We run an on-demand air transport service between towns and build our own field equipment. We now need a five-seat electric aircraft that takes off and lands vertically and cruises on a wing.

1. Carry a pilot and four passengers, 400 kg in all with their bags.
2. Fly 250 km at 200 km/h on one charge, which is 1.25 hours of cruise at about 125 kW, with a vertical take-off and landing at the ends.
3. Weigh no more than 1,800 kg empty and 2,200 kg at take-off.
4. Fit our parking stands with everything mounted: 17 m wide, 13.5 m long and 3.7 m high.
5. Use flat, hard pads only. There is no runway and no taxiing; ground crews move the aircraft on a trolley.
6. Hold a hover and land after the loss of any one lift motor, or of any one battery pack.
7. Charge from our 700 V DC ground supply.
8. Let all five people board and leave on either side.
9. Keep a battery fire away from the people on board.
10. Stand outdoors and fly in rain.
11. Let a technician reach and change batteries, motor electronics and control-surface drives without cutting structure.
12. We will build 30 aircraft a year. This is a premium product: safety and low mass come before price, but tooling has to make sense at that number.

# The design

**What hover and cruise ask for**

At 2,200 kg hover takes 21.6 kN of lift. Cruise takes about 125 kW × 0.8 / 55.6 m/s = 1.8 kN of thrust, a twelfth of that. My weight estimate comes to 2,070 kg empty and 2,470 kg loaded, so I size drives and structure for 2,470 kg, or 24.2 kN.

**Separate rotors for lift and thrust**

| Choice | Taken | Alternative | Why the alternative loses |
|---|---|---|---|
| Going from lift to cruise | Fixed lift rotors and pushers | Tilting rotors | Each tilt joint is a new single failure in hover |
| Lift rotors | Ten | Eight of the same | At 2,200 kg eight need about 331 N m each, above the motor's 300. With a pair stopped they need 441 of 450, which leaves only 9 for control |
| Drive | Direct | Geared | A gearbox adds oil and wear to ten drives |
| Undercarriage | Skids | Wheels | Nobody taxis, so wheels and brakes are dead mass |

The rotors are 2.95 m across and sit on four booms, at Y ±1,550 and ±4,580 mm. Their mean station is X 5,160 mm, where the centre of mass has to lie. The lift axes lean 10° sideways. The closest tips, inner rear to outer rear, pass about 100 mm apart.

The cabin hangs under the wing on four M20 bolts. A canard ties the noses of the inner booms together.

**Drives: need against rating**

| Axis | Need | Available |
|---|---|---|
| Lift rotor, hover at 2,470 kg | about 297 N m at 1,248 rpm (estimate) | 300 rated |
| Lift rotor, one failed and one opposite stopped | 10/8 × 297 = 371 N m at 1,395 rpm on average; the worst place needs more | 450 peak |
| Pusher, cruise | about 197 N m at 2,000 rpm (estimate) | 200 rated |
| Aileron, the longest surface | 1.9 kPa × 0.125 × 1.5 m × 0.0625 m = 22 N m | 60 rated |

Each motor's shaft runs in two angular-contact bearings. Eight M10 bolts clamp the lift propeller: 8 × 22 kN × 0.15 × 0.053 m = 1,400 N m of friction against 450.

The rigid two-blade rotor puts a pulsing moment on its mount, estimated at up to 1,140 N m. The mount is therefore a milled tray with a closed rim, bolted between two bulkheads.

**Blades that hold themselves together**

One glass-fibre spar runs through the hub into both blades, so their pulls cancel inside it and not in the bolts. The pull is about 48 kN (estimate). On the 58 × 33 mm root that gives 25 MPa, before bending. Halfway out about 27 kN (estimate) remain on 18 × 13.5 mm, which is 111 MPa if the skin takes none of it, against a lasting strength of 200. Bending fatigue there is still to be worked out. Two foam cores fill the section, and a 1.4 mm skin is cured over them.

**Booms and wing as a metal skeleton**

Limit load is the lift at peak torque: 450/297 × 2.42 = 3.67 kN a rotor. That is on the safe side, since at its top speed of 1,450 rpm a rotor gives only 1.35 times its hover lift.

- *Inner boom keel*: two rotors ahead of the front saddle, at 4.90 and 1.81 m, give 24.6 kN m without weight relief. The 88.9 × 171.45 mm box has a section modulus of 148,300 mm³, so it sees 166 MPa against 240 at yield. The rear length carries one lift rotor, so it is a smaller box, bonded 300 mm into the front one.
- *Wing joint at the inner boom*: two outer rotors at 3.03 m give 22.2 kN m. Two 9.53 mm fishplates, 144 mm deep, see 337 MPa there and about 430 at their first pair of bolt holes inboard, against about 500. Their fatigue life has yet to be calculated.

Carbon skins would be lighter and would share the wing's bending, but they need hand lay-up and an autoclave. I take bakelite skins from matched moulds and let metal carry the main loads. That choice costs mass and wing strength, and the check takes it back.

**Pieces, materials and processes**

| Family | Material | Process | What it asks of the shape |
|---|---|---|---|
| Wing, boom, cabin and fin skins, covers | Bakelite, 2–2.5 mm | Matched moulds | Halves that leave the mould in one direction |
| Propeller skins; spars; cores | SMC; pultruded GRP; foam | Moulded; milled; foamed | A level hub |
| Wing spars | 7075-T6 | Sawn extrusion | Straight lengths, joined by plates |
| Boom keels | 6061-T6 | Sawn extrusion | Constant hollow section |
| Ribs, bulkheads, saddles | 6061-T6 | Laser-cut | Flat plates |
| Splices, main and gear frames, floors | 7075-T6 | Laser-cut; front gear frame also bevelled | Flat plates |
| Motor carriers and bells | 6061-T6 | Turned, milled | Round bodies |
| Skid bows | 6061-T6 | Bent tube | One radius a bow |
| Battery shells | 5052-H32 | Cut and folded | One piece for tray and lid |
| Glazing | Acrylic | Heat-formed | Trimmed square to the tool |
| Fire wall, fire sheets | Stainless steel 304, 0.38 mm | Laser-cut | Flat sheets |

At 30 aircraft a year, cut plate, folded sheet and sawn bar need little tooling. The moulds are the large investment. Motor stators and magnet rings, bearings, servos, battery modules, power stages, seats, inertial units, the display and the charging socket are bought.

**Skids**

The rear bow carries 73% of the weight, 8.8 kN a foot. With 0.82 m of lever on 50,600 mm³ that is 142 MPa standing. The tube is 82.55 mm with a 19 mm wall. On the thinner front bow, 3.3 kN a foot with 0.87 m of lever on 19,100 mm³ gives 150 MPa, before the twist from its forward rake.

**Energy and cable runs**

Sixteen 10 kWh modules make four packs, each of 4 × 175 V = 700 V. Two packs hang under the floor and two slide into a bay behind the cabin. They feed two linked distribution boxes.

From there 16 mm cables run through the wing ahead of its main spar and down into lanes beside the boom keels. A lift drive at 450 N m and 1,450 rpm draws 68 kW / 700 V = 98 A before losses, inside its 125 A fuse. The current rises as the packs empty, so the lowest voltage for landing has to be set to suit the fuse. Lined holes protect the cables at most ribs and bulkheads; the other holes need liners too.

**Building and opening it**

1. Build the skid gear, frames, packs, floors and cabin tail.
2. Bolt on the wing, then close the cabin.
3. Slide in the boom keels and add bulkheads and drives.
4. Fit the canard, boom skins and fins.
5. Fit the propellers last.

Screwed covers open onto every servo, floor pack and inverter. The cabin pusher's inverter has one on each side of the tail. The side panel opens the bay, whose 708 mm hatch passes the 704 mm packs once the cables that climb in front of them are unplugged. Two holes in each motor bell pass over the motor's foot screws when the rotor is turned by hand.

**Check against the brief**

| Need | Verdict |
|---|---|
| 1. Five people, 400 kg | Five seats take 800 N each; the sag of the 3.42 mm floor under the outer rear seats, which stand partly outboard of its beams, is to be tested. Missed for the bags, which have no locker or tie-downs; the cabin needs a strapped locker, its place still to be worked out |
| 2. 250 km with hover at both ends | Missed. Cruise alone takes 125 × 1.25 = 156 of 160 kWh; two minutes of hover at 388 kW need at least 13 more, and there is no reserve. Each module has to hold at least 169 / 16 = 10.6 kWh, plus drive losses and a reserve to be worked out, which may add mass |
| 3. 1,800 / 2,200 kg | Missed: about 2,070 / 2,470 kg (estimate). Thinner carbon skins, insulated from the aluminium, have to replace the bakelite; how much they save of the 270 kg, and of what the other changes add, is to be worked out |
| 4. Stand | Met: 15.0 × 12.03 × 3.36 m of 17 × 13.5 × 3.7 m, with probe, spinners and a boom pusher's blade upright |
| 5. Pads | Met for standing, at 150 MPa before twist against 240. The bows begin to yield at about 1.5 times the standing load, so a hard landing bends them. A drop test has to show that the floor packs stay off the pad, or the bows need larger tubes. Lifting points for the trolley aren't in the model yet |
| 6. One lift motor lost | Not shown. With an inner front rotor lost, pitch balance alone takes at least 10 × 3.325 / (9.115 + 5 × 3.325) = 1.29 times the hover torque: 384 N m at 1,418 of 1,450 rpm. The split of lift after each loss, with roll and yaw, has to be worked out; handling, and how long the motors hold such torque above their 300 rating, are to be tested |
| 6. One pack lost | 388 kW / 3 / 700 V = 185 A a pack, or about 194 A with losses, against 300 A; the cells are to be tested at that rate |
| 7. 700 V charging | The 1,000 V, 250 A socket under the cabin takes it. Missed for a full charge: full packs stand near 700 × 4.2 / 3.7 = 795 V and empty ones below 700 V, so the ground supply needs a converter that steps both up and down. The distribution boxes and junction units are rated 1,000 V, since 800 V would leave only 5 V to spare |
| 8. Boarding | Missed. Each front seat has a door beside it, but the rear row has to pass the front seats through a 170 mm gap in which the side stick stands. The rear row needs its own door on each side, which adds mass, and the stick has to leave the gap |
| 9. Battery fire | The bay has a stainless fire wall, but only glue holds it to the aluminium frame, and six 16 mm bolt holes and a 6 mm rim stay open. It needs fixings that outlast the frame, steel washers and a sealed rim. Missed above it: over the last 100 mm up to the wing only the aluminium frame parts the bay from the cabin, and two holes for the antenna cables pierce it. It needs a stainless strip there, cut round the wing's lugs, and fire-stop sealant in the holes. A cell fire in the floor packs can melt the aluminium above them, so stainless sheets lie under both floors and across the floor beam ahead of the packs. Fire-stop sealant, not in the model yet, has to close their edges, and at the beam the keels' open channels and the cable slot. Missed for the gas: all four packs need a vent overboard, its size and route still to be worked out. Sheets and vents are to be tested with a burning pack |
| 10. Rain | Motor bays, vented boom bays and fins drain at their feet and heat sinks overhang their cases; to be tested. The other boom bays and the cabin belly have no drains; each space that their frames close off needs one at its lowest point |
| 11. Access | Everything opens without cutting. The cabin pusher's inverter has its lid screwed from both sides, so each flank of the tail has a 312 × 260 mm hatch; reaching the floor packs' nuts through the 47 mm gap beside each pack, and freeing the elevator covers from their pushrods, are to be tested |
| 12. Tooling and price | Not costed, nor are the carbon skins' lay-up and autoclave; all of it has to be before moulds are ordered |

The gravest weak spot is the wing in gusts. At 1 g cruise, lift bends the inner-boom joint with about 20 kN m before weight relief. Counted alone, the fishplates yield at their bolt holes near 27 kN m, about 1.3 g. The bakelite skins can't be relied on for the rest, so the wing needs stronger skins before anyone flies in it; the gust and turn loads to size them for are still to be worked out. Deeper joints alone won't do, since the outer spar itself yields near 500 MPa × 70,700 mm³ = 35 kN m.

Three more points need the test stand: the motor bearings under the pulsing moment, since their rows are only 47 mm apart; the 100 mm tip gap; and the hover and cruise torques, which leave almost no margin to the continuous ratings.

The model that follows doesn't yet contain the changes I ask for here. Please don't release it for flight until the weight, wing, rear doors, side stick, fire wall and sealant, pack vents, bag locker, battery reserve, charging converter, drains, cable liners, trolley lifting points, lowest landing voltage, blade fatigue, lift split after a lost motor, tooling cost and skid bows are settled, those three points have passed on the test stand, and so have the tests named in the table.

design.py (build123d, millimetres) builds the pieces and their assembly, and ends with product, the parts list, where each made piece names the folder of its shop programs. Its other words: bodies: what moves as one, the first standing still; joins: how the copies of a body hold; joints: a tree, each at 0 in the pose drawn; stops: copies that meet at the end of a range; loops: pins that close a linkage; cables: drawn only; order: each copy with the way it comes from, and how far; show: about six seconds of the product at work; carries: the load of its use; yearly: how many are made in a year; spec: the ratings, loads, sizes and flows of such a product; drives: what moves each axis; tools: tool points with their payload; balances: it walks, flies, swims or balances. Part 1 of 5:

FILE: design.py
"""Five-seat lift-and-cruise eVTOL aircraft: ten lift rotors on four booms, three pushers, gull wing, canard, two fins and skids.

X runs aft from the inner boom noses, Y to starboard, Z up from the ground.
"""
import math
from bisect import bisect_left, bisect_right
from collections import defaultdict, namedtuple
from contextlib import contextmanager
from functools import cache, partial
from itertools import pairwise, product as pairs

from build123d import *


# ---------------------------------------------------------------- layout
INNER_Y, OUTER_Y, HALF_SPAN = 1550, 4580, 7500
CANT = 10  # sideways lean of the lift axes
# Lift stations: x, boom, height of the motor's seat, lean (1 outward), hand on the right side, blade angle left and right
Station = namedtuple("Station", "x y z lean hand left right")
LIFT = {
    "inner front": Station(585, INNER_Y, 2390, 1, 1, 75, 47),
    "inner middle": Station(3680, INNER_Y, 2430, -1, -1, 73, 150),
    "inner rear": Station(8680, INNER_Y, 2465, 1, 1, 63, 38),
    "outer front": Station(4370, OUTER_Y, 2416, -1, 1, 92, 28),
    "outer rear": Station(8485, OUTER_Y, 2458, -1, -1, 30, 105),
}
BOOM_END, BOOM_END_Z = 10270, 2380
CABIN_END, CABIN_END_Z = 8250, 1600
PUSHER_ANGLE = {"left": 5, "right": 44, "cabin": 30}

# ---------------------------------------------------------------- skins
SKIN, CABIN_SKIN, SCREEN_WALL, SIDE_PANE_WALL = 2, 2.5, 4, 2.7
BOND, EDGE_BOND = 0.1, 0.04  # glue lines: between faces, and where a square-cut edge comes nearest to a sloping skin
# The rows give the skins' inner faces.
# Bodies: x, half width, keel, crown, height of the widest line, fullness above and below it (2 is an ellipse)
INNER_BOOM = [
    (2, 2, 2283, 2287, 2285, 2, 2), (7, 20, 2268, 2302, 2285, 2, 2), (25, 44, 2250, 2322, 2286, 2, 2), (110, 98, 2208, 2370, 2290, 2.1, 2),
    (250, 156, 2158, 2430, 2296, 2.4, 2), (400, 196, 2120, 2468, 2302, 3, 2), (585, 216, 2085, 2470, 2312, 3.8, 2),
    (770, 194, 2060, 2460, 2306, 3, 2.1), (960, 158, 2042, 2425, 2285, 2.5, 2.3), (1240, 142, 2032, 2415, 2254, 2.4, 2.6),
    (3050, 142, 2032, 2440, 2315, 2.4, 2.8), (3330, 156, 2032, 2466, 2324, 2.6, 2.7), (3500, 195, 2032, 2510, 2330, 3.1, 2.2),
    (3680, 214, 2032, 2518, 2336, 3.8, 2.1), (3860, 195, 2032, 2512, 2341, 3.1, 2.2), (4060, 158, 2032, 2482, 2347, 2.6, 2.7),
    (4400, 145, 2032, 2472, 2357, 2.4, 2.9), (5280, 155, 2032, 2480, 2384, 2.4, 2.9), (5950, 155, 2035, 2467, 2354, 2.4, 2.9),
    (6840, 150, 2040, 2450, 2318, 2.4, 2.9), (8050, 142, 2050, 2470, 2338, 2.4, 2.8), (8330, 156, 2053, 2495, 2344, 2.6, 2.6),
    (8500, 195, 2055, 2543, 2347, 3.1, 2.2), (8680, 214, 2057, 2550, 2351, 3.8, 2.1), (8860, 195, 2062, 2543, 2354, 3.1, 2.1),
    (9060, 158, 2085, 2508, 2358, 2.5, 2.2), (9350, 140, 2130, 2500, 2364, 2.2, 2.2), (9900, 135, 2210, 2509, 2374, 2.1, 2),
    (BOOM_END, 134, 2246, 2514, BOOM_END_Z, 2, 2)]
OUTER_BOOM = [
    (3822, 2, 2291, 2295, 2293, 2, 2), (3827, 20, 2276, 2310, 2293, 2, 2), (3845, 45, 2256, 2331, 2294, 2, 2), (3925, 100, 2210, 2382, 2299, 2.1, 2),
    (4050, 158, 2165, 2445, 2306, 2.4, 2), (4190, 197, 2132, 2490, 2314, 3, 2), (4370, 216, 2104, 2496, 2324, 3.8, 2),
    (4555, 194, 2088, 2488, 2334, 3, 2.1), (4750, 156, 2080, 2452, 2345, 2.5, 2.3), (5050, 138, 2078, 2440, 2362, 2.4, 2.6),
    (5915, 145, 2078, 2468, 2410, 2.4, 2.8), (6450, 145, 2080, 2460, 2392, 2.4, 2.8), (6985, 142, 2084, 2448, 2375, 2.4, 2.8),
    (7850, 138, 2100, 2452, 2364, 2.4, 2.6), (8120, 155, 2115, 2485, 2361, 2.6, 2.4), (8300, 194, 2130, 2536, 2358, 3.1, 2.1),
    (8485, 214, 2148, 2544, 2356, 3.8, 2), (8670, 194, 2172, 2533, 2354, 3, 2), (8855, 145, 2212, 2480, 2351, 2.3, 2),
    (9080, 78, 2275, 2415, 2349, 2, 2), (9240, 27, 2321, 2371, 2346, 2, 2), (9290, 2, 2344, 2348, 2346, 2, 2)]
CABIN = [
    (2335, 2, 948, 952, 950, 2, 2), (2340, 45, 912, 990, 951, 2, 2), (2365, 112, 858, 1052, 953, 2, 2), (2460, 232, 750, 1190, 962, 2, 2.1),
    (2670, 392, 620, 1395, 985, 2.05, 2.3), (3000, 548, 512, 1630, 1020, 2.15, 2.6), (3500, 680, 440, 1885, 1080, 2.2, 2.9),
    (4200, 760, 420, 2080, 1150, 2.25, 3.1), (5000, 770, 430, 2160, 1220, 2.3, 3.1), (5700, 725, 480, 2130, 1280, 2.4, 2.9),
    (6400, 610, 630, 2020, 1370, 2.35, 2.5), (7100, 440, 905, 1905, 1480, 2.15, 2.2), (7700, 280, 1205, 1815, 1560, 2, 2),
    (CABIN_END, 134, 1466, 1734, CABIN_END_Z, 2, 2)]
BOOM_JOINT = {INNER_Y: 5950, OUTER_Y: 6450}  # cross seams under the wing
# Aerofoils: span station, leading edge x and z, trailing edge x and z, thickness
WING = [
    (0, 4720, 2030, 6950, 1965, 290), (300, 4830, 2055, 6930, 1998, 292), (600, 5030, 2135, 6890, 2085, 288),
    (1000, 5170, 2264, 6855, 2210, 270), (1380, 5252, 2370, 6840, 2308, 252), (INNER_Y, 5276, 2386, 6840, 2319, 247),
    (1700, 5300, 2392, 6842, 2322, 244),
    (4580, 5915, 2410, 6985, 2375, 166), (6800, 6610, 2455, 7215, 2435, 84), (7100, 6770, 2470, 7270, 2455, 62),
    (7330, 7020, 2510, 7360, 2500, 40), (7450, 7220, 2550, 7435, 2545, 22), (HALF_SPAN, 7345, 2568, 7470, 2565, 1)]
CANARD = [
    (0, 150, 2436, 910, 2372, 100), (250, 250, 2420, 945, 2356, 98), (1400, 650, 2325, 1225, 2260, 88), (1700, 715, 2308, 1240, 2250, 80),
    (2100, 900, 2290, 1265, 2255, 52), (2350, 1080, 2285, 1290, 2268, 28), (2470, 1230, 2286, 1310, 2282, 1)]
FIN = [(-2290, 7600, 0, 10060, 0, 190), (-2100, 7980, 0, 10020, 0, 165), (-1960, 8470, 0, 9995, 0, 130), (-1700, 8745, 0, 9950, 0, 112),
       (-1050, 9160, 0, 9835, 0, 76), (-930, 9260, 0, 9813, 0, 58), (-885, 9380, 0, 9805, 0, 1)]
CAMBER = 0.02
GORES = {"cabin": 80, "boom": 48, "wing": 40, "tail": 32, "fairing": 32, "blade": 24}  # round one section
FILLET_GAP = 2  # filled with sealant where a boom meets a wing
WELL_D = 360  # opening round each lift motor
VENT, VENT_PITCH = (50, 90), 140
VENT_ROWS = {INNER_Y: ((1285, 6), (2390, 6), (9380, 4)), OUTER_Y: ((4750, 4), (7780, 4))}  # first x and count of each row
INLET_X, INLET = 525, (220, 100)  # oval opening under each inner boom's nose
DRAIN_D = 20  # under the other motor bays
WEEP_D, WEEP_X, FIN_WEEP = 8, {INNER_Y: (2000, 3100), OUTER_Y: (5400, 7165)}, (9500, 895)  # drains at the foot of each vented bay and fin
# Cabin seams and openings, seen from the side (x, z) or from above (x, y)
BELLY_SEAM = [(2300, 720), (2930, 720), (3200, 640), (8400, 640)]
ROOF_SEAM = [(2300, 975), (3900, 1865), (4860, 2074), (5500, 2074)]  # along the windscreen pillar
WINDSCREEN = [(2485, 0), (2550, 180), (2850, 372), (3290, 462), (3650, 425), (3870, 290), (3965, 0)]
SIDE_OUTLINE = [(2845, 1010), (2930, 1200), (3120, 1365), (3450, 1555), (3850, 1760), (4250, 1865), (4750, 1910), (5600, 1870), (6150, 1820),
                (6520, 1725), (6700, 1460), (6470, 1140), (6000, 920), (5400, 785), (4600, 722), (3800, 705), (3400, 725), (3040, 810)]
DOOR_END, DOOR_GAP, LAP, WINDOW_R = 4230, 5, 28, 70
DOOR_LIFT, SEAL, SEAL_W = 5.9, 5, 7  # the door's inner face above the skin's; the foam seal's free height and width
DOOR_WINDOW = [(3300, 1160), (3300, 1300), (3800, 1550), (4040, 1610), (4040, 1160)]
SIDE_WINDOW = (4370, 5380, 1160, 1740)  # x from, x to, z from, z to
BAY_HATCH = (5496, 6204, 1020, 1700)  # packs and shelf slide out here
PANE_LAP = 20
HINGES = [(3300, 1506), (3700, 1722)]  # feet of the door hinges on the pillar
HINGE_REACH, HINGE_HIGH, HINGE_DROP, HINGE_BALL, HINGE_GLUE, DOOR_OPEN = 62, 20, 11, 16, 0.15, 60
STAY_FOOT, STAY_HEAD, STUD_HIGH, STUD_BALL = (4090, 545), (4120, 1515), 25, 10  # the gas stay's places on the floor (x, y) and the door (x, z)
STAY_D, STAY_ROD, STAY_END = 19, 8, 30
LATCH, LATCH_D, LATCH_DEEP, LATCH_REACH, LATCH_SQUARE = (4150, 1240), 30, 9.7, 72, 8
LATCH_GRIP = 80  # the cam's tail is the inside handle
WASHER_D, WASHER_T = 15, 1.2  # ISO 7093 M5, over the cam's square hole
# Service hatches
COVER_LAP, COVER_HOLE = 24, 6
NUT_HOLE, NUT_SHANK, NUT_BODY = 6.9, 1.53, (9.53, 3)  # broaching nut KFS2-M5
BOOM_HATCH, PACK_HATCH, SERVO_HATCH, SERVO_COVER = (312, 180), (900, 730), (120, 150), (290, 276)
TAIL_HATCH, TAIL_HATCH_Z = (312, 260), 1560  # in both flanks of the cabin's tail
PANEL_SCREWS = [(4290, 770), (4290, 1300), (4290, 1830), (4820, 1870), (5400, 1850), (5880, 1810), (6310, 1750), (6640, 1460), (6310, 1095), (5800, 920),
                (5400, 830), (4820, 770)]
SOCKET_X, SOCKET_D = 5760, 70  # charging socket under the cabin
ANTENNAS, ANTENNA_STUD = (4220, 4480), 16

# ---------------------------------------------------------------- rotors
# Blades: radius, chord, pitch angle, thickness
LIFT_BLADE = [(0, 116, 0, 43), (80, 116, 0, 43), (190, 140, 14, 40), (380, 200, 18, 32), (750, 185, 12, 20), (1150, 145, 8.5, 13), (1400, 112, 7, 7), (1475, 70, 6.5, 5)]
PUSHER_BLADE = [(0, 90, 0, 36), (112, 90, 0, 36), (230, 112, 32, 34), (380, 135, 35, 27), (600, 128, 25, 19), (850, 92, 18, 10), (975, 40, 16, 5)]
# A propeller is a skin cured over one spar, which runs through the hub into both blades, and two foam cores
# Spars: radius, width, depth
LIFT_SPAR = [(80, 58, 33), (155, 50, 31), (240, 40, 29), (380, 30, 25), (750, 18, 13.5), (1150, 10, 7)]
PUSHER_SPAR = [(75, 46, 27), (165, 36, 23.5), (230, 30, 23), (380, 22, 19), (730, 10, 6)]
BLADE_SKIN, SPAR_FILLET = 1.4, 10
CORE_EDGES, CORE_NOSE = (1, 3), 0.3  # solid gores at the leading and the trailing edge, and a share of one more at the nose
CORE_TAPER = (100, 800)  # across and along the cuts that take off the foam's thin corners
SPIGOT_D, SOCKET_DEEP, MOUTH_PLAY, PILOT_H, HUB_RIM = 60, 19, 0.5, 5, 2
SPINNER_R, SPINNER_L, SPINNER_WALL, SPINNER_PLATE_D, SPINNER_SEAT_R = 124, 378, 2, 214, 115

# ---------------------------------------------------------------- stock thicknesses
FOIL_T, CASE_T, RIB_T, SHELF_T, PLATE_T, FRAME_T, SADDLE_T, FISH_T, SPLICE_T = 0.38, 1.21, 1.52, 2.28, 3.04, 4.76, 6.35, 7.94, 9.53
CLEARANCE = {3: 3.4, 4: 4.5, 5: 5.5, 6: 6.6, 8: 9, 10: 11, 12: 13, 16: 17, 20: 21}  # ISO 273 holes

# ---------------------------------------------------------------- motors; z = 0 is the seat on the mount
# Diameters of carrier, stator, magnet ring, bell and the bell's boss; bolt circles; windows as (radius of centre, radius) of their two ends
Motor = namedtuple("Motor", "carrier stator magnets bell boss foot_circle hub_circle hub_bolts hub_bolt windows slots plate")
LIFT_MOTOR = Motor(250, 310, 328, 336, 146, 220, 120, 8, 10, ((68, 20), (89.5, 31)), 24, SADDLE_T)
PUSH_MOTOR = Motor(172, 230, 248, 256, 124, 152, 101.6, 6, 8, ((55, 13), (63, 18.5)), 18, FISH_T)
# Propellers: the hub's thickness and its side toward the motor; the radius at which the foam ends
Prop = namedtuple("Prop", "blade spar motor hub seat core")
LIFT_PROP = Prop(LIFT_BLADE, LIFT_SPAR, LIFT_MOTOR, 44, -1, 1270)
PUSH_PROP = Prop(PUSHER_BLADE, PUSHER_SPAR, PUSH_MOTOR, 37, 1, 840)
CARRIER_H, LEDGE_H, LEDGE_W, STATOR_H, MAGNET_Z, AIR_GAP = 70, 5, 4, 70, (10, 70), 1.2
BELL_UNDER, BELL_TOP, BOSS_TOP, BELL_STEP, SLOT_W, SLOT_L, SLOT_FLOOR = 84, 90, 112, 3, 22, 30, 74
SHAFT_D, BEARING_OD, BEARING_W, BEARING_Z = 45, 75, 16, (3, 50)  # 7009 angular contact pair, back to back
INNER_LAND, OUTER_LAND, RACEWAY = 53, 68, 71
SHAFT_END, SHAFT_HEAD, SHAFT_BORE, SHAFT_PITCH, NUT_H = -13, 18, (25, 120), 1.5, 10  # KM9 lock nut, M45 x 1.5
CAP_D, CAP_H, CAP_CIRCLE, CAP_SCREWS, CAP_PLAY, CAP_FLOOR, ENCODER_H, ENCODER_NOSE = 99, 20, 88, 4, 0.3, 3, 8, 12
CAP_HOLE = CAP_D + 0.5
SENSE_MAGNET, SLIP, RELIEF = (6, 3), 0.04, (42.6, 3)
FOOT_BOLTS, KEY_HOLE, CAP_TAP = 8, 14, (13, 10)  # hole and thread depth
LEAD_IN = 0.5
MOUNT_L, MOUNT_W, MOUNT_H, MOUNT_BOLT, MOUNT_PIVOT, LEAD_HOLE = 376, 260, 45, (80, -29), 55, 24
MOUNT_FLOOR, MOUNT_WALL, MOUNT_CORNER, MOUNT_FILLET, MOUNT_VENT_CIRCLE, MOUNT_VENT_D = 6, 4, 16, 2.286, 164, 50
LIFT_LEAD, PUSH_LEAD = 142, 104  # radius at which the phase lead enters the stator

# ---------------------------------------------------------------- electronics cases
CASE_L, CASE_W, CASE_H, CASE_SCREW_X = 250, 122, 76, 90
SINK_Z, SINK_BASE, FIN_H, FIN_T, FIN_PITCH, FINS = 64, 10, 22, 3, 12.8, 10
SINK_EAVES, SINK_PLAY = 8, 0.3  # the heat sink sheds rain beyond the end walls
POWER_PORT, SIGNAL_PORT = (44, 22), (19, 10)  # height and diameter
LINER_L, LINER_WALL = 8, 1.2
FAN, FAN_PITCH = (120, 120, 25), 105
BOARD_X, BOARD_Z, BOARD_L, BOARD_W, BOARD_T, BOARD_HOLES, BOARD_R = -55, 24, 110, 88, 1.6, (48, 38.4), 3
MODULE_SCREW_X, MODULE_H = 35, 32
INVERTER_X = {"inner front": 1915, "inner middle": 4300, "inner rear": 8050, "outer front": 4960, "outer rear": 7920}

# ---------------------------------------------------------------- wing structure
SPAR_X = (5490, 6210)  # the webs of the front spar, which ends at the inner booms, and of the main spar
Spar = namedtuple("Spar", "root tip depth flange wall aft")
SPARS = {
    "Centre front spar": Spar((SPAR_X[0], 320, 2090), (SPAR_X[0], 1640, 2417), 152.4, 76.2, FISH_T, 1),
    "Centre rear spar": Spar((SPAR_X[1], 320, 2068), (SPAR_X[1], 1530, 2388), 127, 63.5, FISH_T, -1),
    "Outer spar": Spar((SPAR_X[1], 1555, 2380), (SPAR_X[1], 4660, 2418), 127, 63.5, FISH_T, -1),
    "Tip spar": Spar((6290, 3600, 2410), (6760, 6700, 2447), 50.8, 38.1, SADDLE_T, -1),
}
WING_RIBS = (830, 1060, 2060, 2850, 3650, 4400, 5700, 6650)
KINK_Y, SPLICE_END, FISH_L, FISH_DEEP, WING_PIN, WING_BOLT = 270, 780, 920, 144, (170, 1850), 20
PLIES = 2  # each splice and fishplate is two plates bonded together
WEB_BOLT, WEB_EDGE, SPLICE_BOLTS, FISH_BOLTS, SADDLE_BOLT = 16, 28, (370, 730), (140, 420), 58
LOOM_X, LOOM_SLOT, SMALL_SLOT = (5857, 6085), (190, 60), (70, 60)  # in the centre wing, and outboard
BOOM_BOLT_X, BOOM_LUG = (6190, 6610), 40  # the outer booms hang between two cheeks
CANARD_SPAR, CANARD_SPAR_R, CANARD_APEX, CANARD_SPAR_END = (50.8, 5), 300, (400, 0, 2426), (957, 1800, 2290)
CANARD_RIBS, CHEEK_BOLTS = (23, 800, 1760), ((830, 2200), (930, 2125))
CANARD_LEADS = (-60, 80)  # the probe's and the servo's lead, from the spar
PROBE_TIP, PROBE_ROOT, PROBE_D = -1378, 360, 44

# ---------------------------------------------------------------- boom structure
Keel = namedtuple("Keel", "x0 x1 top wide deep web flange lane")
KEELS = {INNER_Y: Keel(760, 8885, 2246.5, 88.9, 171.45, 3, 9.35, 2185), OUTER_Y: Keel(4165, 8690, 2302, 63.5, 114.3, 3, 7, 2258)}
KEEL_BUSH, KEEL_BUSH_HOLE = (15.875, 2.5), 16  # bolts across a keel clamp through bonded tubes
KEEL_JOINT, KEEL_LAP = 6750, 300  # the long keels are two extrusions; the lighter rear one is bonded into the end of the front one
REAR_KEEL = KEELS[INNER_Y]._replace(x0=KEEL_JOINT - KEEL_LAP, top=2237, wide=82.55, deep=152.4, web=2.5, flange=7)
FORMERS = {INNER_Y: (2740, 5100, 7100, 9300), OUTER_Y: (5750, 7150)}  # bulkheads besides the two at each motor
LANE_Y, LANE, TAIL_LANE, LEAD_RISE, SADDLE_W = 72, (24, 60), 2368, 35, 200  # cables run beside the keel
TAIL_BEAM, TAIL_BEAM_L, TAIL_BEAM_DROP, TAIL_INVERTER = (114.3, 38.1, 3.175), 1400, 55, 515
FIN_POST, FIN_POST_Z, FIN_RIBS, RUDDER_LEAD_X = (50.8, 38.1, 3.175), (1150, 2275), (1700, 1250), 9480
FIN_BOLTS = (2190, 2255)

# ---------------------------------------------------------------- landing gear
TRACK, SKID_D, SKID_WALL = 2150, 69.85, 3.175
SHOE_T, SHOE_L, SHOE_WRAP, SHOE_X = 1.9, 200, 150, (-1150, 0, 1150)  # wear shoes
SKID_Z = SKID_D / 2 + BOND + SHOE_T
# Bows: x of the feet, forward rake, height in the bow's plane, slope of the legs, bend radius, tube, wall, y of the clamps, the fairing's chords from root to foot
Bow = namedtuple("Bow", "x rake height slope radius d wall clamp chords")
BOWS = (Bow(3105, 26, 760, 56, 400, 63.5, 9.525, 190, (330, 200, 145, 122, 118, 135)), Bow(5930, 0, 603, 56, 330, 82.55, 19.05, 240, (380, 290, 235, 195, 180, 215)))
FOOT_NECK, FOOT_SPIGOT, FAIRING_END = 80, 90, 86
CLAMP_W, CLAMP_EAR, CLAMP_RIM, CLAMP_NIP, CLAMP_BOLT, CLAMP_TAP = 30, 22, 9, 0.5, 10, (24, 19)

# ---------------------------------------------------------------- cabin structure and equipment
FLOOR_T, FLOOR_Z, FLOOR_X = 3.42, 718, (3010, 4245, 4260, 5486)
CABIN_KEEL, CABIN_KEEL_X, CABIN_KEEL_Y = (101.6, 38.1, FRAME_T), (3160, 5560), 320
FLOOR_BEAM_X, DOOR_FRAME_X, TAIL_FRAME_X, FRAME_TOP = 3250, 4252, (6900, 7350), 1895
GEAR_FRAME_T = SPLICE_T  # the skids' drag bends these frames out of their plane
GEAR_FRAME_BEVEL = 6.5  # the rim of the front one's blank that its bevel is cut from
FRAME_DEEP, GEAR_FRAME_TOP, BAY_OPENING, FIREWALL_TOP, STRAP = 70, 900, (430, 780, 1720), 1795, (160, 50)
FLOOR_LANE, RISER_Y, FLOOR_HOLE_X, ROOF_LANE = (420, 665), 530, 3080, (100, 1850)  # where the cabin's cables run
PACK_L, PACK_W, PACK_H, PACK_LIP, PACK_BOLTS, PACK_PORT = 880, 636, 92, 34, (360, 339), (150, 22)
MODULE, MODULE_X, MODULE_Y, JUNCTION, JUNCTION_X = (380, 300, 160), (-240, 150), 150 + BOND / 2, (76, 400, 160), 390
HANGER_X = (-PACK_BOLTS[0], -120, 120, PACK_BOLTS[0])  # the packs under the floor hang on eight bolts
BUSBAR_W, BUSBAR_PITCH, TERMINAL_DEEP = 36, 50, 22
MODULE_TERMINALS, JUNCTION_TERMINALS = ((-170, 0), (170, 0)), ((-20, -MODULE_Y), (-20, MODULE_Y))  # M8
FLOOR_PACKS, BAY_LEVELS = (3780, 4940), (1120, 1330, 1500)  # x of the packs under the floor; z of the rails for two more packs and the shelf
RAIL, RAIL_L, RAIL_BOLT, SHELF_L = (31.75, FRAME_T), 1080, (490, 19), 1000
BAY_X = sum(SPAR_X) / 2
# Units on the shelf: size, and places from the shelf's middle
SHELF_UNITS = {"Distribution box": ((320, 180, 110), ((-60, -160), (-60, 160))), "Converter": ((130, 180, 60), ((230, -160), (230, 160))),
               "Backup battery": ((200, 120, 110), ((160, 370),))}
COMPUTERS = ((-150, -370), (150, -370), (-150, 370))
SEATS = ((3880, -290), (3880, 290), (4950, -440), (4950, 0), (4950, 440))
SEAT_W, SEAT_FEET, SEAT_TRACK = 410, (203.2, 150), (457.2, 34, 12.7)  # seat track of 25.4 pitch
CONSOLE_X, CONSOLE_RISE, PANEL, PANEL_TILT, DISPLAY, STOP_Y, STICK_X, STICK_FOOT = 3190, 430, (760, 230), 15, (520, 190, 30), 320, 3720, 4.5

# ---------------------------------------------------------------- control surfaces
FLAP_CHORD, FLAP_R, FLAP_WALL, FLAP_GAP, FLAP_PLAY, FLAP_GROWTH = 125, 17, 2, 3, 0.3, 2
PIN_D, PIN_L, DRIVE_PIN_X, BUSH = 8, 40, 55, (10, 15, 1, 5.5)  # bush: outside, flange, flange thickness, length
SERVO_X, SERVO, SERVO_SCREW, SERVO_BOSS, LEVER, ROD_W = 210, (100, 44, 130), 38, 22, 77, 10
Control = namedtuple("Control", "root tip travel")
CONTROLS = {"Aileron": Control(4950, 6450, 20), "Inner elevator": Control(330, 625, 25), "Outer elevator": Control(650, 1270, 25),
            "Rudder": Control(-1900, -1100, 25)}
ELEVATORS = ("Inner elevator", "Outer elevator")
BLISTER = [(-112, 2, 2), (-106, 22, 30), (-70, 52, 73), (0, 66, 94), (45, 60, 86), (110, 34, 48), (165, 2, 2)]  # x from the servo, half width, depth
HINGE_RIB_REACH = (275, 150)


# ================================================================ lofted shapes
# A surface is two nets, one for each mould half; a net is a list of sections, each a list of corners.
# The lofts are laid in narrow flat gores that turn by a few degrees each
# A moulding lies between two nets, less its `cuts`. Its `face` is in the half of the mould that leaves along `pull`; its `holes` are drilled.
Moulding = namedtuple("Moulding", "face back cuts pull boss holes", defaults=[None, ()])
AFT, RIGHT, UP = Vector(1, 0, 0), Vector(0, 1, 0), Vector(0, 0, 1)


def eased(rows, step, turn):
    """More rows, at most `step` and `turn` degrees apart, on curves through the given ones that never overshoot them."""
    gaps = [math.hypot(b[0] - a[0], b[1] - a[1]) for a, b in pairwise(rows)]
    rates = [[(v - u) / h for u, v in zip(a, b)] for a, b, h in zip(rows, rows[1:], gaps)]
    inner = [[3 * (g + h) / ((2 * h + g) / p + (h + 2 * g) / q) if p * q > 0 else 0 for p, q in zip(a, b)] for a, b, g, h in zip(rates, rates[1:], gaps, gaps[1:])]
    slopes, out = [rates[0], *inner, rates[-1]], []
    for k, h in enumerate(gaps):
        bend = max(sum(abs(math.atan2(end[i], end[0]) - math.atan2(rates[k][i], rates[k][0])) for end in slopes[k:k + 2]) for i in range(len(rows[k]))[1:4])
        count = math.ceil(max(h / step, math.degrees(bend) / turn))
        for t in (i / count for i in range(count)):
            out.append([(1 + 2 * t) * (1 - t) ** 2 * a + t * (1 - t) ** 2 * h * p + t * t * (3 - 2 * t) * b + t * t * (t - 1) * h * q
                        for a, b, p, q in zip(rows[k], rows[k + 1], slopes[k], slopes[k + 1])])
    return [*out, list(rows[-1])]


def row_at(rows, station):
    """The row at a station between two others."""
    a, b = next((a, b) for a, b in pairwise(rows) if station <= b[0])
    return [u + (v - u) * (station - a[0]) / (b[0] - a[0]) for u, v in zip(a, b)]


def both_sides(rows):
    return [(-r[0], *r[1:]) for r in rows[:0:-1]] + list(rows)


def body_rings(rows, gores, offset, y=0):
    """A body's sections, `offset` further out, from the left round the keel and the crown. Each gore touches the superellipses of its rows."""
    normals = [(-math.cos(a), -math.sin(a)) for j in range(-1, gores + 1) for a in [(j + 0.5) * math.tau / gores]]

    def reach(x, half, keel, crown, mid, above, below):
        return [mid * s + (abs(half * c) ** q + abs(high * s) ** q) ** (1 / q) for c, s in normals
                for high, q in [(crown - mid, above / (above - 1)) if s > 0 else (mid - keel, below / (below - 1))]]
    rings = []
    for row, before, after in zip(rows, rows[:1] + rows, rows[1:] + rows[-1:]):
        slopes = [(b - a) / (after[0] - before[0]) for a, b in zip(reach(*before), reach(*after))]
        steep = sum(slopes) / len(slopes)
        shift = -offset * steep / math.hypot(1, steep) * (abs(steep) > 1)
        sides = [(h + offset * math.hypot(1, m) + shift * m, *normal) for h, m, normal in zip(reach(*row), slopes, normals)]
        rings.append([Vector(row[0] + shift, y + (g * t - h * s) / (c * t - d * s), (h * c - g * d) / (c * t - d * s)) for (g, c, s), (h, d, t) in pairwise(sides)])
    return rings


def grown(rings, offset):
    """Flat sections, with their surface `offset` further out."""
    out = []
    for ring, before, after in zip(rings, rings[:1] + rings, rings[1:] + rings[-1:]):
        ways = [(b - a).normalized() for a, b in pairwise(ring)]
        ways = [ways[-1], *ways, ways[0]] if ring[0] == ring[-1] else [ways[0], *ways, ways[-1]]
        across_ring = ways[len(ways) // 4].cross(ways[len(ways) // 2])
        normals = [((u + v).cross(across_ring), (u + v).cross(b - a).normalized()) for (u, v), a, b in zip(pairwise(ways), before, after)]
        out.append([p + flat * (offset / flat.dot(normal)) for p, (flat, normal) in zip(ring, normals)])
    return out


def halves(rings):
    middle = len(rings[0]) // 2
    return [ring[:middle + 1] for ring in rings], [ring[middle:] for ring in rings]


def stretch(nets, first, last, way=AFT):
    """Those sections of the nets that cover the stretch from `first` to `last`."""
    stations = [round(ring[0].dot(way)) for ring in nets[0]]
    return [net[max(bisect_right(stations, first) - 1, 0):bisect_left(stations, last) + 1] for net in nets]


def foil_point(row, s, side, camber=CAMBER, edge=BOND):
    """The point at a share s of the chord, on the upper (1) or lower (-1) side. NACA four-digit thickness."""
    y, x0, z0, x1, z1, thick = row
    half = 5 * thick * (0.2969 * math.sqrt(s) - 0.126 * s - 0.3516 * s ** 2 + 0.2843 * s ** 3 - 0.1036 * s ** 4) + s * edge / 2
    return Vector(x0 + s * (x1 - x0), y, z0 + s * (z1 - z0) + 4 * camber * (x1 - x0) * s * (1 - s) + side * half)


def foil_ring(row, gores, camber=CAMBER):
    """From the trailing edge along the lower side and back along the upper; the gores narrow toward the nose."""
    return [foil_point(row, (t * (0.35 + 0.65 * t)) ** 2, math.copysign(1, j), camber) for j in range(-gores // 2, gores // 2 + 1) for t in [abs(2 * j / gores)]]


def facets(net):
    """The corners of each face of a net; a twisted one folds outward."""
    for (a, b), (d, c) in (cell for rings in pairwise(net) for cell in zip(*map(pairwise, rings))):
        normal = (c - a).cross(d - b)
        twist = normal.dot(b - a)
        parts = [(a, b, c, d)] if abs(twist) <= 1e-7 * normal.length else [(a, b, d), (b, c, d)] if twist > 0 else [(a, b, c), (a, c, d)]
        yield from (corners for part in parts if len(corners := [p for k, p in enumerate(part) if p != part[k - 1]]) > 2)


def panels(net):
    return [polygon(corners) for corners in facets(net)]


def rim_of(net):
    return net[0] + [ring[-1] for ring in net[1:-1]] + net[-1][::-1] + [ring[0] for ring in net[-2::-1]]


def walled(face, back):
    """The solid between two nets."""
    return Solid(Shell(panels(face) + panels(back) + panels([rim_of(face), rim_of(back)])))


def swept(net, way):
    return walled(net, [[p + way for p in ring] for ring in net])


def across(outline, y0, y1):
    """A side-view outline, a face or corners (x, z), drawn out from y0 to y1."""
    face = outline if isinstance(outline, Face) else polygon(outline)
    return Solid.extrude(Plane.XZ.offset(-y0) * face, RIGHT * (y1 - y0))


def upright(face, z0, z1):
    return Solid.extrude(Pos(0, 0, z0) * face, UP * (z1 - z0))


def skin(surface, half, cuts, pull, inner=0, wall=SKIN, seats=()):
    """A skin is drilled at its seats for nuts; a cover, which lies `inner` further out, for screws."""
    holes = [Drilling(seat.origin + seat.z_dir * (inner + wall + 1), -seat.z_dir, COVER_HOLE if inner else NUT_HOLE, wall + 3) for seat in seats]
    return Moulding(surface(inner + wall)[half], surface(inner)[half], cuts, pull, holes=holes)


def moulded(m):
    with BuildPart() as piece:
        add(walled(m.face, m.back), clean=False)
        if m.boss:
            add(m.boss, clean=False)
        if m.cuts:
            add([*m.cuts, *(tool for hole in m.holes for tool in drilled(hole))], mode=Mode.SUBTRACT, clean=False)
    return piece.part


def mirrored(part):
    with BuildPart() as piece:
        add(part.mirror(Plane.XZ), clean=False)
    return piece.part


WING_ROWS, CANARD_ROWS, FIN_ROWS = eased(both_sides(WING), 750, 5), eased(both_sides(CANARD), 400, 8), eased(FIN, 400, 8)
BOOM_ROWS = {INNER_Y: eased(INNER_BOOM, 1000, 5), OUTER_Y: eased(OUTER_BOOM, 1000, 5)}
CABIN_ROWS = eased(CABIN, 250, 4)


@cache
def wing(offset):
    return halves(grown([foil_ring(row, GORES["wing"]) for row in WING_ROWS], offset))


def centre_wing(offset):
    return stretch(wing(offset), -INNER_Y, INNER_Y, RIGHT)


def outer_wing(offset):
    return stretch(wing(offset), INNER_Y, HALF_SPAN, RIGHT)


@cache
def canard(offset):
    return halves(grown([foil_ring(row, GORES["tail"]) for row in CANARD_ROWS], offset))


@cache
def fin(offset):
    return halves(grown([[Vector(p.X, INNER_Y + p.Z, -p.Y) for p in foil_ring(row, GORES["tail"], 0)] for row in FIN_ROWS], offset))


@cache
def boom(y, rear, offset):
    rows = BOOM_ROWS[y]
    return stretch(halves(body_rings(rows, GORES["boom"], offset, y)), *((BOOM_JOINT[y], 2 * BOOM_END) if rear else (-BOOM_END, BOOM_JOINT[y])))


@cache
def cabin(offset):
    """Lower and upper net."""
    return halves(body_rings(CABIN_ROWS, GORES["cabin"], offset))


def cabin_sides(offset, first=0, last=CABIN_END):
    """Right and left net."""
    keel = GORES["cabin"] // 4
    return stretch(halves([lower[keel:] + upper[1:] + lower[1:keel + 1] for lower, upper in zip(*cabin(offset))]), first, last)


def crossing(line, origin, normal):
    """Where a line of corners first passes through the plane with that origin and normal, or else its start."""
    level = Vector(origin).dot(normal)
    return next((a + (b - a) * (g / (g - h)) for (a, g), (b, h) in pairwise((p, p.dot(normal) - level) for p in line) if g * h <= 0), line[0])


def section_of(net, plane):
    return [crossing(line, plane.origin, plane.z_dir) for line in zip(*net)]


def station_x(x, y=0):
    """The cross section at x: its own x runs to the right, its y up."""
    return Plane((x, y, 0), x_dir=RIGHT, z_dir=AFT)


def station_y(y):
    """The section along the airflow at y: its own x runs aft, its y up."""
    return Plane.XZ.offset(-y)


def fitted(nets, plane, thick, closed=True, inset=EDGE_BOND):
    """The outline of a plate that stands in that plane and meets the skins with a glue line. In an aerofoil it stops short of the trailing edge."""
    front, back = ([Vector(*tuple(plane.to_local_coords(p))[:2]) for net in nets for p in section_of(net, plane.offset(s * thick / 2))[:-1]] for s in (-1, 1))
    middles = [(a + b) / 2 for a, b in zip(front, back)]
    turn = math.copysign(1, sum(a.cross(b).Z for a, b in pairwise(middles + middles[:1])))
    inward = [UP.cross(b - a).normalized() * turn for a, b in pairwise(middles[-1:] + middles + middles[:1])]
    first, *rest = [p + (m + n).normalized() * (max(abs((a - p).dot(m)), abs((a - p).dot(n))) + inset) for p, a, (m, n) in zip(middles, front, pairwise(inward))]
    return polygon([first, *rest] if closed else [*rest, *(rest[k] + (middles[0] - middles[1:][k]) * 0.8 for k in (-1, 0))])


def wing_shadow(half):
    """Over the cabin: all that lies under the wing's upper skin (half 1) or over its lower skin (half 0)."""
    return swept(stretch(wing(SKIN + FILLET_GAP / 2), -WING[2][0] - 1, WING[2][0] + 1, RIGHT)[half], Vector(60, 0, -400 if half else 400))


def saddle_cut(surface, half, y, reach):
    """The same for a wing or the canard, across the boom at y."""
    away, draft, rings = UP * (-400 if half else 400), AFT * 20, []
    for ring in stretch(surface(SKIN + FILLET_GAP), y - reach, y + reach, RIGHT)[half]:
        points = ring if half else ring[::-1]
        nose, tail = points[0] - away / 50, points[-1] - away / 60 + AFT * FILLET_GAP
        rings.append([nose, *points[3:-1], tail, tail + away + draft, nose + away - draft, nose])
    return Solid(Shell([*panels(rings), polygon(rings[0][1:]), polygon(rings[-1][1:])]))


def on_cabin(x, z, offset):
    """The point of the cabin's right side at x and z, and the normal there."""
    point, aft, above = (crossing(section_of(cabin_sides(offset, x, x + 1)[0], station_x(x + u)), (0, 0, z + v), UP) for u, v in ((0, 0), (0.01, 0), (0, 0.01)))
    return point, (above - point).cross(aft - point).normalized()


def arcs(points):
    """The face inside a closed chain of arcs, each through three of these points."""
    return Face(Wire([Edge.make_three_point_arc(*three) for three in zip(points[::2], points[1::2], points[2::2] + points[:1])]))


def rounded(corners, radius):
    with BuildSketch(mode=Mode.PRIVATE) as outline:
        add(Face(Wire.make_polygon(corners)))
        fillet(outline.vertices(), radius)
    return outline.sketch.face()


def window(x0, x1, z0, z1, margin=0, radius=WINDOW_R):
    return rounded([(x0 - margin, z0 - margin), (x1 + margin, z0 - margin), (x1 + margin, z1 + margin), (x0 - margin, z1 + margin)], radius)


def disc(x, y, d):
    return Face(Wire.make_circle(d / 2, Plane((x, y, 0)).rotated((0, 0, 37))))


def oval(x, y, long, wide):
    return Pos(x, y) * Face(Wire([Edge.make_ellipse(long / 2, wide / 2)]))


def ring_of(count, circle, start=0):
    return [(circle / 2 * math.cos(a), circle / 2 * math.sin(a)) for k in range(count) for a in [math.radians(start + k * 360 / count)]]


def corners_of(x, y):
    return [(-x, -y), (x, -y), (x, y), (-x, y)]


def polygon(corners):
    return Face(Wire.make_polygon(corners))


def rect(x0, x1, y0, y1):
    return polygon([(x0, y0), (x1, y0), (x1, y1), (x0, y1)])


def slot(x, y, wide, high, radius=10):
    return window(x - wide / 2, x + wide / 2, y - high / 2, y + high / 2, 0, radius)


def bolt_holes(size, points):
    return [disc(x, y, CLEARANCE[size]) for x, y, *_ in points]


# ================================================================ wing, canard and fin skins
SURFACES = {"Aileron": (outer_wing, UP), **dict.fromkeys(ELEVATORS, (canard, UP)), "Rudder": (fin, RIGHT)}


@cache
def hinge_line(name):
    """A control surface's frame (z along the hinge from its driven end, x aft, y the side of the horn), and its length."""
    surface, up = SURFACES[name]
    ends, edges = [], []
    for span in CONTROLS[name][:2]:
        plane = station_y(span) if up == UP else Plane.XY.offset(-span)
        lower, upper = (section_of(net, plane) for net in surface(0))
        ends.append(sum((crossing(side, lower[0] - AFT * FLAP_CHORD, AFT) for side in (lower, upper)), Vector()) / 2)
        edges.append(lower[0])
    axis, aft = (ends[1] - ends[0]).normalized(), edges[0] - ends[0] + edges[1] - ends[1]
    return Plane(ends[0], x_dir=aft - axis * aft.dot(axis), z_dir=axis), round((ends[1] - ends[0]).length)


def control_cuts(name, half):
    """The notch for a control surface, and in the lower skin the slot for its servo's lever."""
    (frame, length), up = hinge_line(name), SURFACES[name][1]
    boxes = [(-FLAP_R - FLAP_GAP, 2 * FLAP_CHORD, -PLATE_T - FLAP_GAP, length + FLAP_GAP, 0)]
    if not half:
        boxes.append((-SERVO_X - 46, -SERVO_X + 46, -PLATE_T - 10, ROD_W + 9, 40))
    return [Solid.extrude(Face(Wire.make_polygon([frame.from_local_coords((x, y, z)) - up * 300 for x, z in ((x0, z0), (x1, z0), (x1, z1), (x0, z1))])), up * 600)
            for x0, x1, z0, z1, y in boxes]


# An opening under a screwed cover, both seen against `pull`; the surface's sections follow each other along `way`
Hatch = namedtuple("Hatch", "surface half wall way pull opening outline seats")


def screw_seat(net, way, pull, near):
    """The plane of a skin's inner face over `near`, moved clear of the gore's edges."""
    (net,), sideways = stretch([net], near.dot(way), near.dot(way), way), way.cross(pull)
    line = [p.dot(sideways) - near.dot(sideways) for p in section_of(net, Plane(near, z_dir=way))]
    k, (low, high) = next((k, sorted(ends)) for k, ends in enumerate(pairwise(line)) if ends[0] * ends[1] <= 0)
    margin = min(COVER_LAP / 3, (high - low) / 2)
    near += sideways * min(max(0, low + margin), high - margin)
    for corners in facets([ring[k:k + 2] for ring in net]):
        if len({(a - near).cross(b - near).dot(pull) > 0 for a, b in pairwise(corners + corners[:1])}) == 1:
            normal = (corners[1] - corners[0]).cross(corners[2] - corners[0])
            return Plane(near + pull * ((corners[0] - near).dot(normal) / pull.dot(normal)), z_dir=normal * pull.dot(normal))


def hatch(surface, half, wall, way, opening, cover, screws=(2, 2)):
    """The opening and the cover are each a plane and a size; the screws stand round the cover's rim, which follows them outward."""
    plane, (long, wide) = cover
    grid = [(i / (screws[0] - 1) - 0.5, j / (screws[1] - 1) - 0.5) for i, j in pairs(*map(range, screws))]
    spots = [plane.from_local_coords((u * (long - COVER_LAP), v * (wide - COVER_LAP))) for u, v in grid if 0.5 in (abs(u), abs(v))]
    seats = [screw_seat(surface(0)[half], way, plane.z_dir, spot) for spot in spots]
    xs, ys, _ = zip(*map(plane.to_local_coords, spots + [seat.origin for seat in seats]))
    outline = slot(0, 0, *(round(2 * max(map(abs, places))) + COVER_LAP for places in (xs, ys)))
    return Hatch(surface, half, wall, way, plane.z_dir, opening[0] * slot(0, 0, *opening[1]), plane * outline, seats)


def through(face, pull, reach=400):
    return Solid.extrude(Pos(pull * -reach) * face, pull * 2 * reach)


@cache
def servo_hatch(name):
    (surface, up), frame = SURFACES[name], hinge_line(name)[0]
    seen = lambda x, z: Plane(frame.from_local_coords((x, 40, z)), x_dir=frame.x_dir - up * frame.x_dir.dot(up), z_dir=-up)
    return hatch(surface, 0, SKIN, RIGHT if up == UP else -UP, (seen(-SERVO_X, -74), SERVO_HATCH), (seen(25 - SERVO_X, -33), SERVO_COVER))


BOOM_HATCHES = {name: (x, LIFT[name].y) for name, x in INVERTER_X.items()} | {"tail": (BOOM_END - BELL_TOP - FRAME_T - TAIL_INVERTER, INNER_Y)}


@cache
def boom_hatch(name):
    """Over an inverter."""
    x, y = BOOM_HATCHES[name]
    plane = Plane((x, y, keel_at(y, x).top))
    return hatch(partial(boom, y, int(x > BOOM_JOINT[y])), 1, SKIN, AFT, (plane, BOOM_HATCH), (plane, [size + 2 * COVER_LAP for size in BOOM_HATCH]))


@cache
def pack_hatch(rear):
    plane = Plane((FLOOR_PACKS[rear], 0, BELLY_SEAM[-1][1]), x_dir=AFT, z_dir=-UP)
    return hatch(cabin, 0, CABIN_SKIN, AFT, (plane, PACK_HATCH), (plane, [size + 2 * COVER_LAP for size in PACK_HATCH]), (4, 4))


@cache
def tail_hatch():
    """In the cabin's right flank, beside the cabin pusher's inverter."""
    plane = Plane((CABIN_END - BELL_TOP - FRAME_T - TAIL_INVERTER, 0, TAIL_HATCH_Z), x_dir=AFT, z_dir=RIGHT)
    return hatch(cabin_sides, 0, CABIN_SKIN, AFT, (plane, TAIL_HATCH), (plane, [size + 2 * COVER_LAP for size in TAIL_HATCH]))


def cover(h, cuts=()):
    ends = [Vector(corner).dot(h.way) for corner in h.outline.vertices()]
    rest = Face((Plane(h.outline.center(), z_dir=h.pull) * disc(0, 0, 4000)).outer_wire(), [h.outline.outer_wire()])
    surface = lambda offset: stretch(h.surface(offset), min(ends) - 5, max(ends) + 5, h.way)
    return skin(surface, h.half, [through(rest, h.pull, 800), *cuts], h.pull, h.wall + EDGE_BOND, seats=h.seats)


def servo_cover(name):
    return cover(servo_hatch(name), control_cuts(name, 0)[1:])


def opened(surface, half, cuts, pull, hatches, wall=SKIN):
    """A skin with the openings and screw holes of those hatches that lie in its half."""
    hatches = [h for h in hatches if h.half == half]
    return skin(surface, half, [*cuts, *(through(h.opening, pull) for h in hatches)], pull, wall=wall, seats=[seat for h in hatches for seat in h.seats])


def saddle_x(rear):
    return SPAR_X[1] + PLIES * SPLICE_T + SADDLE_T / 2 if rear else SPAR_X[0] - SADDLE_T / 2


def saddle_windows(y):
    """Where a boom's saddles or cheeks and its cables pass through the wing's lower skin"""
    if abs(y) == INNER_Y:
        holes = [slot(LOOM_X[0], y, LOOM_SLOT[0] + 20, SADDLE_W), *(slot(saddle_x(rear), y, 30, SADDLE_W + 12) for rear in (0, 1))]
    else:
        holes = [slot(LOOM_X[1], y + LANE_Y, *SMALL_SLOT), window(*BOOM_BOLT_X, y, y, BOOM_LUG + 8, 10)]
    return [upright(hole, 2100, 2600) for hole in holes]


def centre_wing_skin(half):
    cuts = [] if half else [*saddle_windows(INNER_Y), *saddle_windows(-INNER_Y), upright(window(*SPAR_X, -220, 220, 30, 12), 1800, 2400)]
    return skin(centre_wing, half, cuts, UP if half else -UP)


def outer_wing_skin(half):
    cuts = control_cuts("Aileron", half) + ([] if half else saddle_windows(INNER_Y) + saddle_windows(OUTER_Y))
    return opened(outer_wing, half, cuts, UP if half else -UP, [servo_hatch("Aileron")])


CANARD_NOTCH = (LIFT["inner front"].x + MOUNT_L / 2 + 25, 172)  # clears the front motor's bay inside the boom: x, half width


def canard_skin(half):
    x, wide = CANARD_NOTCH
    notch = [(500, wide), (x, wide)] + ([] if half else [(x, 100), (1010, 100)])
    cuts = [cut for name in ELEVATORS for cut in control_cuts(name, half)]
    cuts.append(upright(polygon([(x, INNER_Y + y) for x, y in notch] + [(x, INNER_Y - y) for x, y in notch[::-1]]), 2100, 2600))
    probe = Solid.make_cylinder(PROBE_D / 2 + BOND, 140, station_x(CANARD[0][1] - 70).shift_origin((CANARD[0][1] - 70, 0, CANARD[0][2])).rotated((-90 if half else 90, 0, 0)))
    right = [servo_hatch(name) for name in ELEVATORS]
    left = [h._replace(opening=h.opening.mirror(Plane.XZ), seats=[Plane(sided(-1, seat)) for seat in h.seats]) for h in right]
    return opened(canard, half, cuts + [cut.mirror(Plane.XZ) for cut in cuts] + [probe], UP if half else -UP, right + left)


def fin_skin(half):
    belly = swept(stretch(boom(INNER_Y, 1, SKIN + BOND), FIN[0][1] - 100, BOOM_END)[0], UP * 400)
    weep = [] if half else [across(disc(*FIN_WEEP, WEEP_D), INNER_Y - 200, INNER_Y + 200)]
    return opened(fin, half, control_cuts("Rudder", half) + [belly, *weep], RIGHT if half else -RIGHT, [servo_hatch("Rudder")])

# ================================================================ boom skins
def boom_skin(y, rear, half):
    """The deck (half 1) or the belly (half 0) of a boom, ahead of or behind its cross seam."""
    here = lambda x: (x > BOOM_JOINT[y]) == rear
    cuts = [saddle_cut(wing, half, y, 220)]
    if y == INNER_Y and not rear:
        cuts.append(saddle_cut(canard, half, y, 280))
    holes = [disc(s.x, y, WELL_D if half else DRAIN_D) for s in LIFT.values() if s.y == y and here(s.x)]
    holes += [disc(x, y, WEEP_D) for x in WEEP_X[y] if here(x) and not half]
    if half:
        holes += [oval(x, y, *VENT) for x in vent_row(y) if here(x) and not any(x in cover_vents(name) for name in BOOM_HATCHES)]
    elif y == INNER_Y and rear:
        holes += [window(FORMERS[y][-1] + 10, FORMERS[y][-1] + 40, y - 22, y + 22, 12, 8), disc(RUDDER_LEAD_X, y, DRAIN_D)]
    elif y == INNER_Y:
        holes[0] = oval(INLET_X, y, *INLET)
    hatches = [boom_hatch(name) for name, place in BOOM_HATCHES.items() if place[1] == y and here(place[0])]
    return opened(partial(boom, y, rear), half, cuts + [upright(hole, 1900, 2700) for hole in holes], UP if half else -UP, hatches)


def vent_row(y):
    return [x + k * VENT_PITCH for x, count in VENT_ROWS[y] for k in range(count)]


def cover_vents(name):
    middle, y = BOOM_HATCHES[name]
    return [x for x in vent_row(y) if abs(x - middle) < BOOM_HATCH[0] / 2]


def boom_cover(name):
    return cover(boom_hatch(name), [upright(oval(x, BOOM_HATCHES[name][1], *VENT), 1900, 2700) for x in cover_vents(name)])


# ================================================================ cabin skins, doors and glazing
@cache
def side_outline(inset=0):
    """The edge of door and side panel together, or a line that far inside it."""
    curve = Edge.make_spline([Vector(p) for p in SIDE_OUTLINE], periodic=True)
    return arcs([curve @ (k / 80) + (curve % (k / 80)).cross(UP) * inset for k in range(80)])


def door_outline(inset=0):
    return (side_outline(inset) & window(2000, DOOR_END - inset, 0, 3000)).face()


def all_but(outline):
    return across(Face(window(2000, 8600, 0, 2600).outer_wire(), [outline.outer_wire()]), -200, 1000)


def bow_point(bow, y, v):
    """The point at y, and v up the bow's plane."""
    return Vector(bow.x - v * math.sin(math.radians(bow.rake)), y, SKID_Z + v * math.cos(math.radians(bow.rake)))


def bow_holes():
    return [across(disc(top.X, top.Z, bow.d + 16), -900, 900) for bow in BOWS for top in [bow_point(bow, 0, bow.height)]]


@cache
def panel_seats():
    flank = cabin_sides(0)[0]
    return [screw_seat(flank, AFT, RIGHT, Vector(x, 0, z)) for x, z in PANEL_SCREWS]


def cabin_side():
    openings = [door_outline(LAP), window(*SIDE_WINDOW, PANE_LAP + 8, 12), window(*BAY_HATCH, 0, 30)]
    cuts = [across([*BELLY_SEAM, (8400, 0), (2300, 0)], -200, 1000), across([*ROOF_SEAM, (ROOF_SEAM[-1][0], 2600), (2300, 2600)], -200, 1000),
            wing_shadow(0), *bow_holes(), *(across(o, 200, 1000) for o in openings), through(tail_hatch().opening, RIGHT)]
    return skin(cabin_sides, 0, cuts, RIGHT, wall=CABIN_SKIN, seats=panel_seats() + tail_hatch().seats)


def cabin_belly():
    above = across([(2200, BELLY_SEAM[0][1]), *BELLY_SEAM[1:], (8400, 2600), (2200, 2600)], -1000, 1000)
    return opened(cabin, 0, [above, *bow_holes(), upright(disc(SOCKET_X, 0, SOCKET_D + 4), 0, 900)], -UP, [pack_hatch(0), pack_hatch(1)], CABIN_SKIN)


def cabin_roof():
    curve = Edge.make_spline([Vector(p) for p in WINDSCREEN + [(x, -y) for x, y in WINDSCREEN[-2:0:-1]]], periodic=True)
    screen = arcs([curve @ (k / 48) for k in range(1, 49)])
    below = across([(2200, ROOF_SEAM[0][1]), *ROOF_SEAM, (ROOF_SEAM[-1][0], 2600), (8400, 2600), (8400, 0), (2200, 0)], -1000, 1000)
    holes = [upright(hole, 900, 2400) for hole in (screen, *(disc(x, 0, ANTENNA_STUD + 4) for x in ANTENNAS))]
    return skin(lambda offset: stretch(cabin(offset), 0, ROOF_SEAM[-1][0] + 1), 1, [below, wing_shadow(1), *holes], UP, wall=CABIN_SKIN)


door_flank, rear_flank = partial(cabin_sides, first=2800, last=DOOR_END + 1), partial(cabin_sides, first=DOOR_END, last=6750)


def door():
    cuts = [all_but(door_outline()), across(rounded(DOOR_WINDOW, WINDOW_R), 200, 1000), across(disc(*LATCH, LATCH_D + 1), 200, 1000)]
    return skin(door_flank, 0, cuts, RIGHT, DOOR_LIFT, CABIN_SKIN)


def door_seal():
    return skin(door_flank, 0, [all_but(door_outline((LAP - SEAL_W) / 2)), across(door_outline((LAP + SEAL_W) / 2), 200, 1000)], RIGHT, CABIN_SKIN + BOND, SEAL)


def side_panel():
    """Frames the rear window and closes the battery bay."""
    outline = (side_outline() & window(DOOR_END + DOOR_GAP, 8000, 0, 3000)).face()
    return skin(rear_flank, 0, [all_but(outline), across(window(*SIDE_WINDOW), 200, 1000)], RIGHT, CABIN_SKIN + EDGE_BOND, CABIN_SKIN, panel_seats())


# A pane is formed over a tool that stands on `base`, and trimmed square to it: long along its x, wide along its y.
Pane = namedtuple("Pane", "surface half inner wall base long wide")


def facing(x0, x1, z0, z1, y, lean=RIGHT):
    return Plane(((x0 + x1) / 2, y, (z0 + z1) / 2), x_dir=lean.cross(UP), z_dir=lean), x1 - x0 + 2 * PANE_LAP, z1 - z0 + 2 * PANE_LAP


PILLAR = (Vector(ROOF_SEAM[1][0], 0, ROOF_SEAM[1][1]) - Vector(ROOF_SEAM[0][0], 0, ROOF_SEAM[0][1])).normalized()
WINDSCREEN_PANE = Pane(lambda offset: stretch(cabin(offset), 2360, 4300), 1, -SCREEN_WALL - BOND, SCREEN_WALL,
                       Plane(Vector(ROOF_SEAM[0][0], 0, ROOF_SEAM[0][1] + 5) + PILLAR * 1120, x_dir=PILLAR, z_dir=PILLAR.cross(RIGHT)), 1760, 1200)
SIDE_PANE = Pane(rear_flank, 0, CABIN_SKIN - EDGE_BOND - SIDE_PANE_WALL, SIDE_PANE_WALL, *facing(*SIDE_WINDOW, 540))
DOOR_PANE = Pane(door_flank, 0, DOOR_LIFT - BOND - CABIN_SKIN, CABIN_SKIN, *facing(DOOR_WINDOW[0][0], DOOR_WINDOW[3][0], DOOR_WINDOW[0][1], DOOR_WINDOW[3][1], 585))


def glazed(pane):
    with BuildPart() as piece:
        add(pane.base.location.inverse() * walled(*(pane.surface(pane.inner + t)[pane.half] for t in (pane.wall, 0))), clean=False)
        Box(pane.long, pane.wide, 500, align=(Align.CENTER, Align.CENTER, Align.MIN), mode=Mode.INTERSECT)
    return piece.part


# ================================================================ leg fairings
def bow_lengths(bow):
    """Half of the straight top, the bend, and the straight leg down to the skid's axis."""
    slope = math.radians(bow.slope)
    back = bow.radius * math.tan(slope / 2)
    return TRACK / 2 - bow.height / math.tan(slope) - back, bow.radius * slope, bow.height / math.sin(slope) - back


def along_bow(bow, s):
    """The tube's centre line, s from the bow's middle."""
    top, bend, _ = bow_lengths(bow)
    turned, on = min(max(s - top, 0), bend) / bow.radius, max(s - top - bend, 0)
    return bow_point(bow, min(s, top) + bow.radius * math.sin(turned) + on * math.cos(turned), bow.height - bow.radius * (1 - math.cos(turned)) - on * math.sin(turned))


@cache
def fairing(bow, offset):
    top, steps = bow_point(bow, 0, bow.height), 10
    first, last = on_cabin(top.X, top.Z, CABIN_SKIN)[0].Y, sum(bow_lengths(bow)) - FAIRING_END
    chords, rings = eased([(k * 200, c) for k, c in enumerate(bow.chords)], 50, 90), []
    for k in range(-3, steps + 1):
        s, chord, thick = first + (last - first) * k / steps, row_at(chords, max(k, 0) * 100)[1], bow.d + 10 + 30 * (1 - max(k, 0) / steps) ** 3
        normal = AFT.cross(along_bow(bow, s + 60) - along_bow(bow, s - 60)).normalized()
        round_it = ring_of(GORES["fairing"], 2)
        rings.append([along_bow(bow, s) - normal * (thick / 2 * u) + AFT * (chord * v * (0.08 * v - 0.5)) for u, v in round_it + round_it[:1]])
    return halves(grown(rings, offset))


def leg_fairing(rear, half):
    """The nose (half 0) or the tail (half 1) of the fairing round a right leg; its root follows the cabin's flank."""
    x = bow_point(BOWS[rear], 0, BOWS[rear].height).X
    m = skin(partial(fairing, BOWS[rear]), half, [swept(cabin_sides(DOOR_LIFT, x - 260, x + 260)[0], RIGHT * -600)], AFT if half else -AFT)
    return m if half == rear else Moulding(m.back, m.face, m.cuts, -m.pull)


# ================================================================ rotors and pushers
def blade_ring(radius, chord, pitch, thick):
    """An ellipse at the hub that grows into a cambered section; the rotor turns anticlockwise and pulls up."""
    side, k = math.copysign(1, radius), min(max(abs(radius) - 80, 0) / 220, 1)
    grown, pitch = side * k * k * (3 - 2 * k), math.radians(pitch)
    round_it = ring_of(GORES["blade"], 2)

    def point(c, s):
        x = chord / 2 * (c + 0.15 * grown)
        return Vector(x * math.cos(pitch), radius, thick / 2 * s * (1 - 0.5 * grown * c) / (1 + 0.1 * grown ** 2) + abs(grown) * 0.035 * chord * s * s - side * x * math.sin(pitch))
    return [point(c, -s) for c, s in round_it + round_it[:1]]


def blade_rings(prop):
    """From tip to tip."""
    return [blade_ring(*row) for row in eased(both_sides(prop.blade), 150, 6)]


def blade_faces(prop, lower, upper):
    """The net that looks away from the motor, and the other in the same order."""
    face, back = (upper, lower) if prop.seat < 0 else (lower, upper)
    return face, [ring[::-1] for ring in back]


def hub_pockets(prop):
    """The blind socket for the shaft's spigot, and the bolt holes."""
    mouth = Plane((0, 0, prop.seat * (prop.hub / 2 + 1)), z_dir=UP * -prop.seat)
    return [Solid.make_cylinder(SPIGOT_D / 2, SOCKET_DEEP + 1, mouth), *(upright(hole, -prop.hub, prop.hub) for hole in hub_holes(prop.motor)[1:])]


def spar_plan(prop):
    """A disc under the hub's bolts, with a tapered tongue in each blade."""
    edge = [(width / 2, radius) for radius, width, _ in prop.spar]
    edge = [(x, -y) for x, y in edge[::-1]] + edge
    with BuildSketch(mode=Mode.PRIVATE) as plan:
        Circle(prop.motor.boss / 2)
        add(polygon(edge + [(-x, -y) for x, y in edge]))
        fillet([v for v in plan.vertices() if 0 < round(abs(v.Y)) < prop.motor.boss / 2], SPAR_FILLET)
    return plan.sketch.face()


def spar_sections(prop):
    """The corners of one tongue, round each section. It is level at the hub, and then twists and tapers with the blade."""
    rows, sections = eased(both_sides(prop.blade), 150, 6), []
    for radius, width, depth in prop.spar:
        half, ring = width / 2 + 1, blade_ring(*row_at(rows, radius))
        aft, ahead = (Vector(x, radius, sum(crossing(line, (x, 0, 0), AFT).Z for line, in halves([ring])) / 2 * bool(sections)) for x in (half, -half))
        sections.append([aft - UP * depth / 2, ahead - UP * depth / 2, ahead + UP * depth / 2, aft + UP * depth / 2])
    return sections
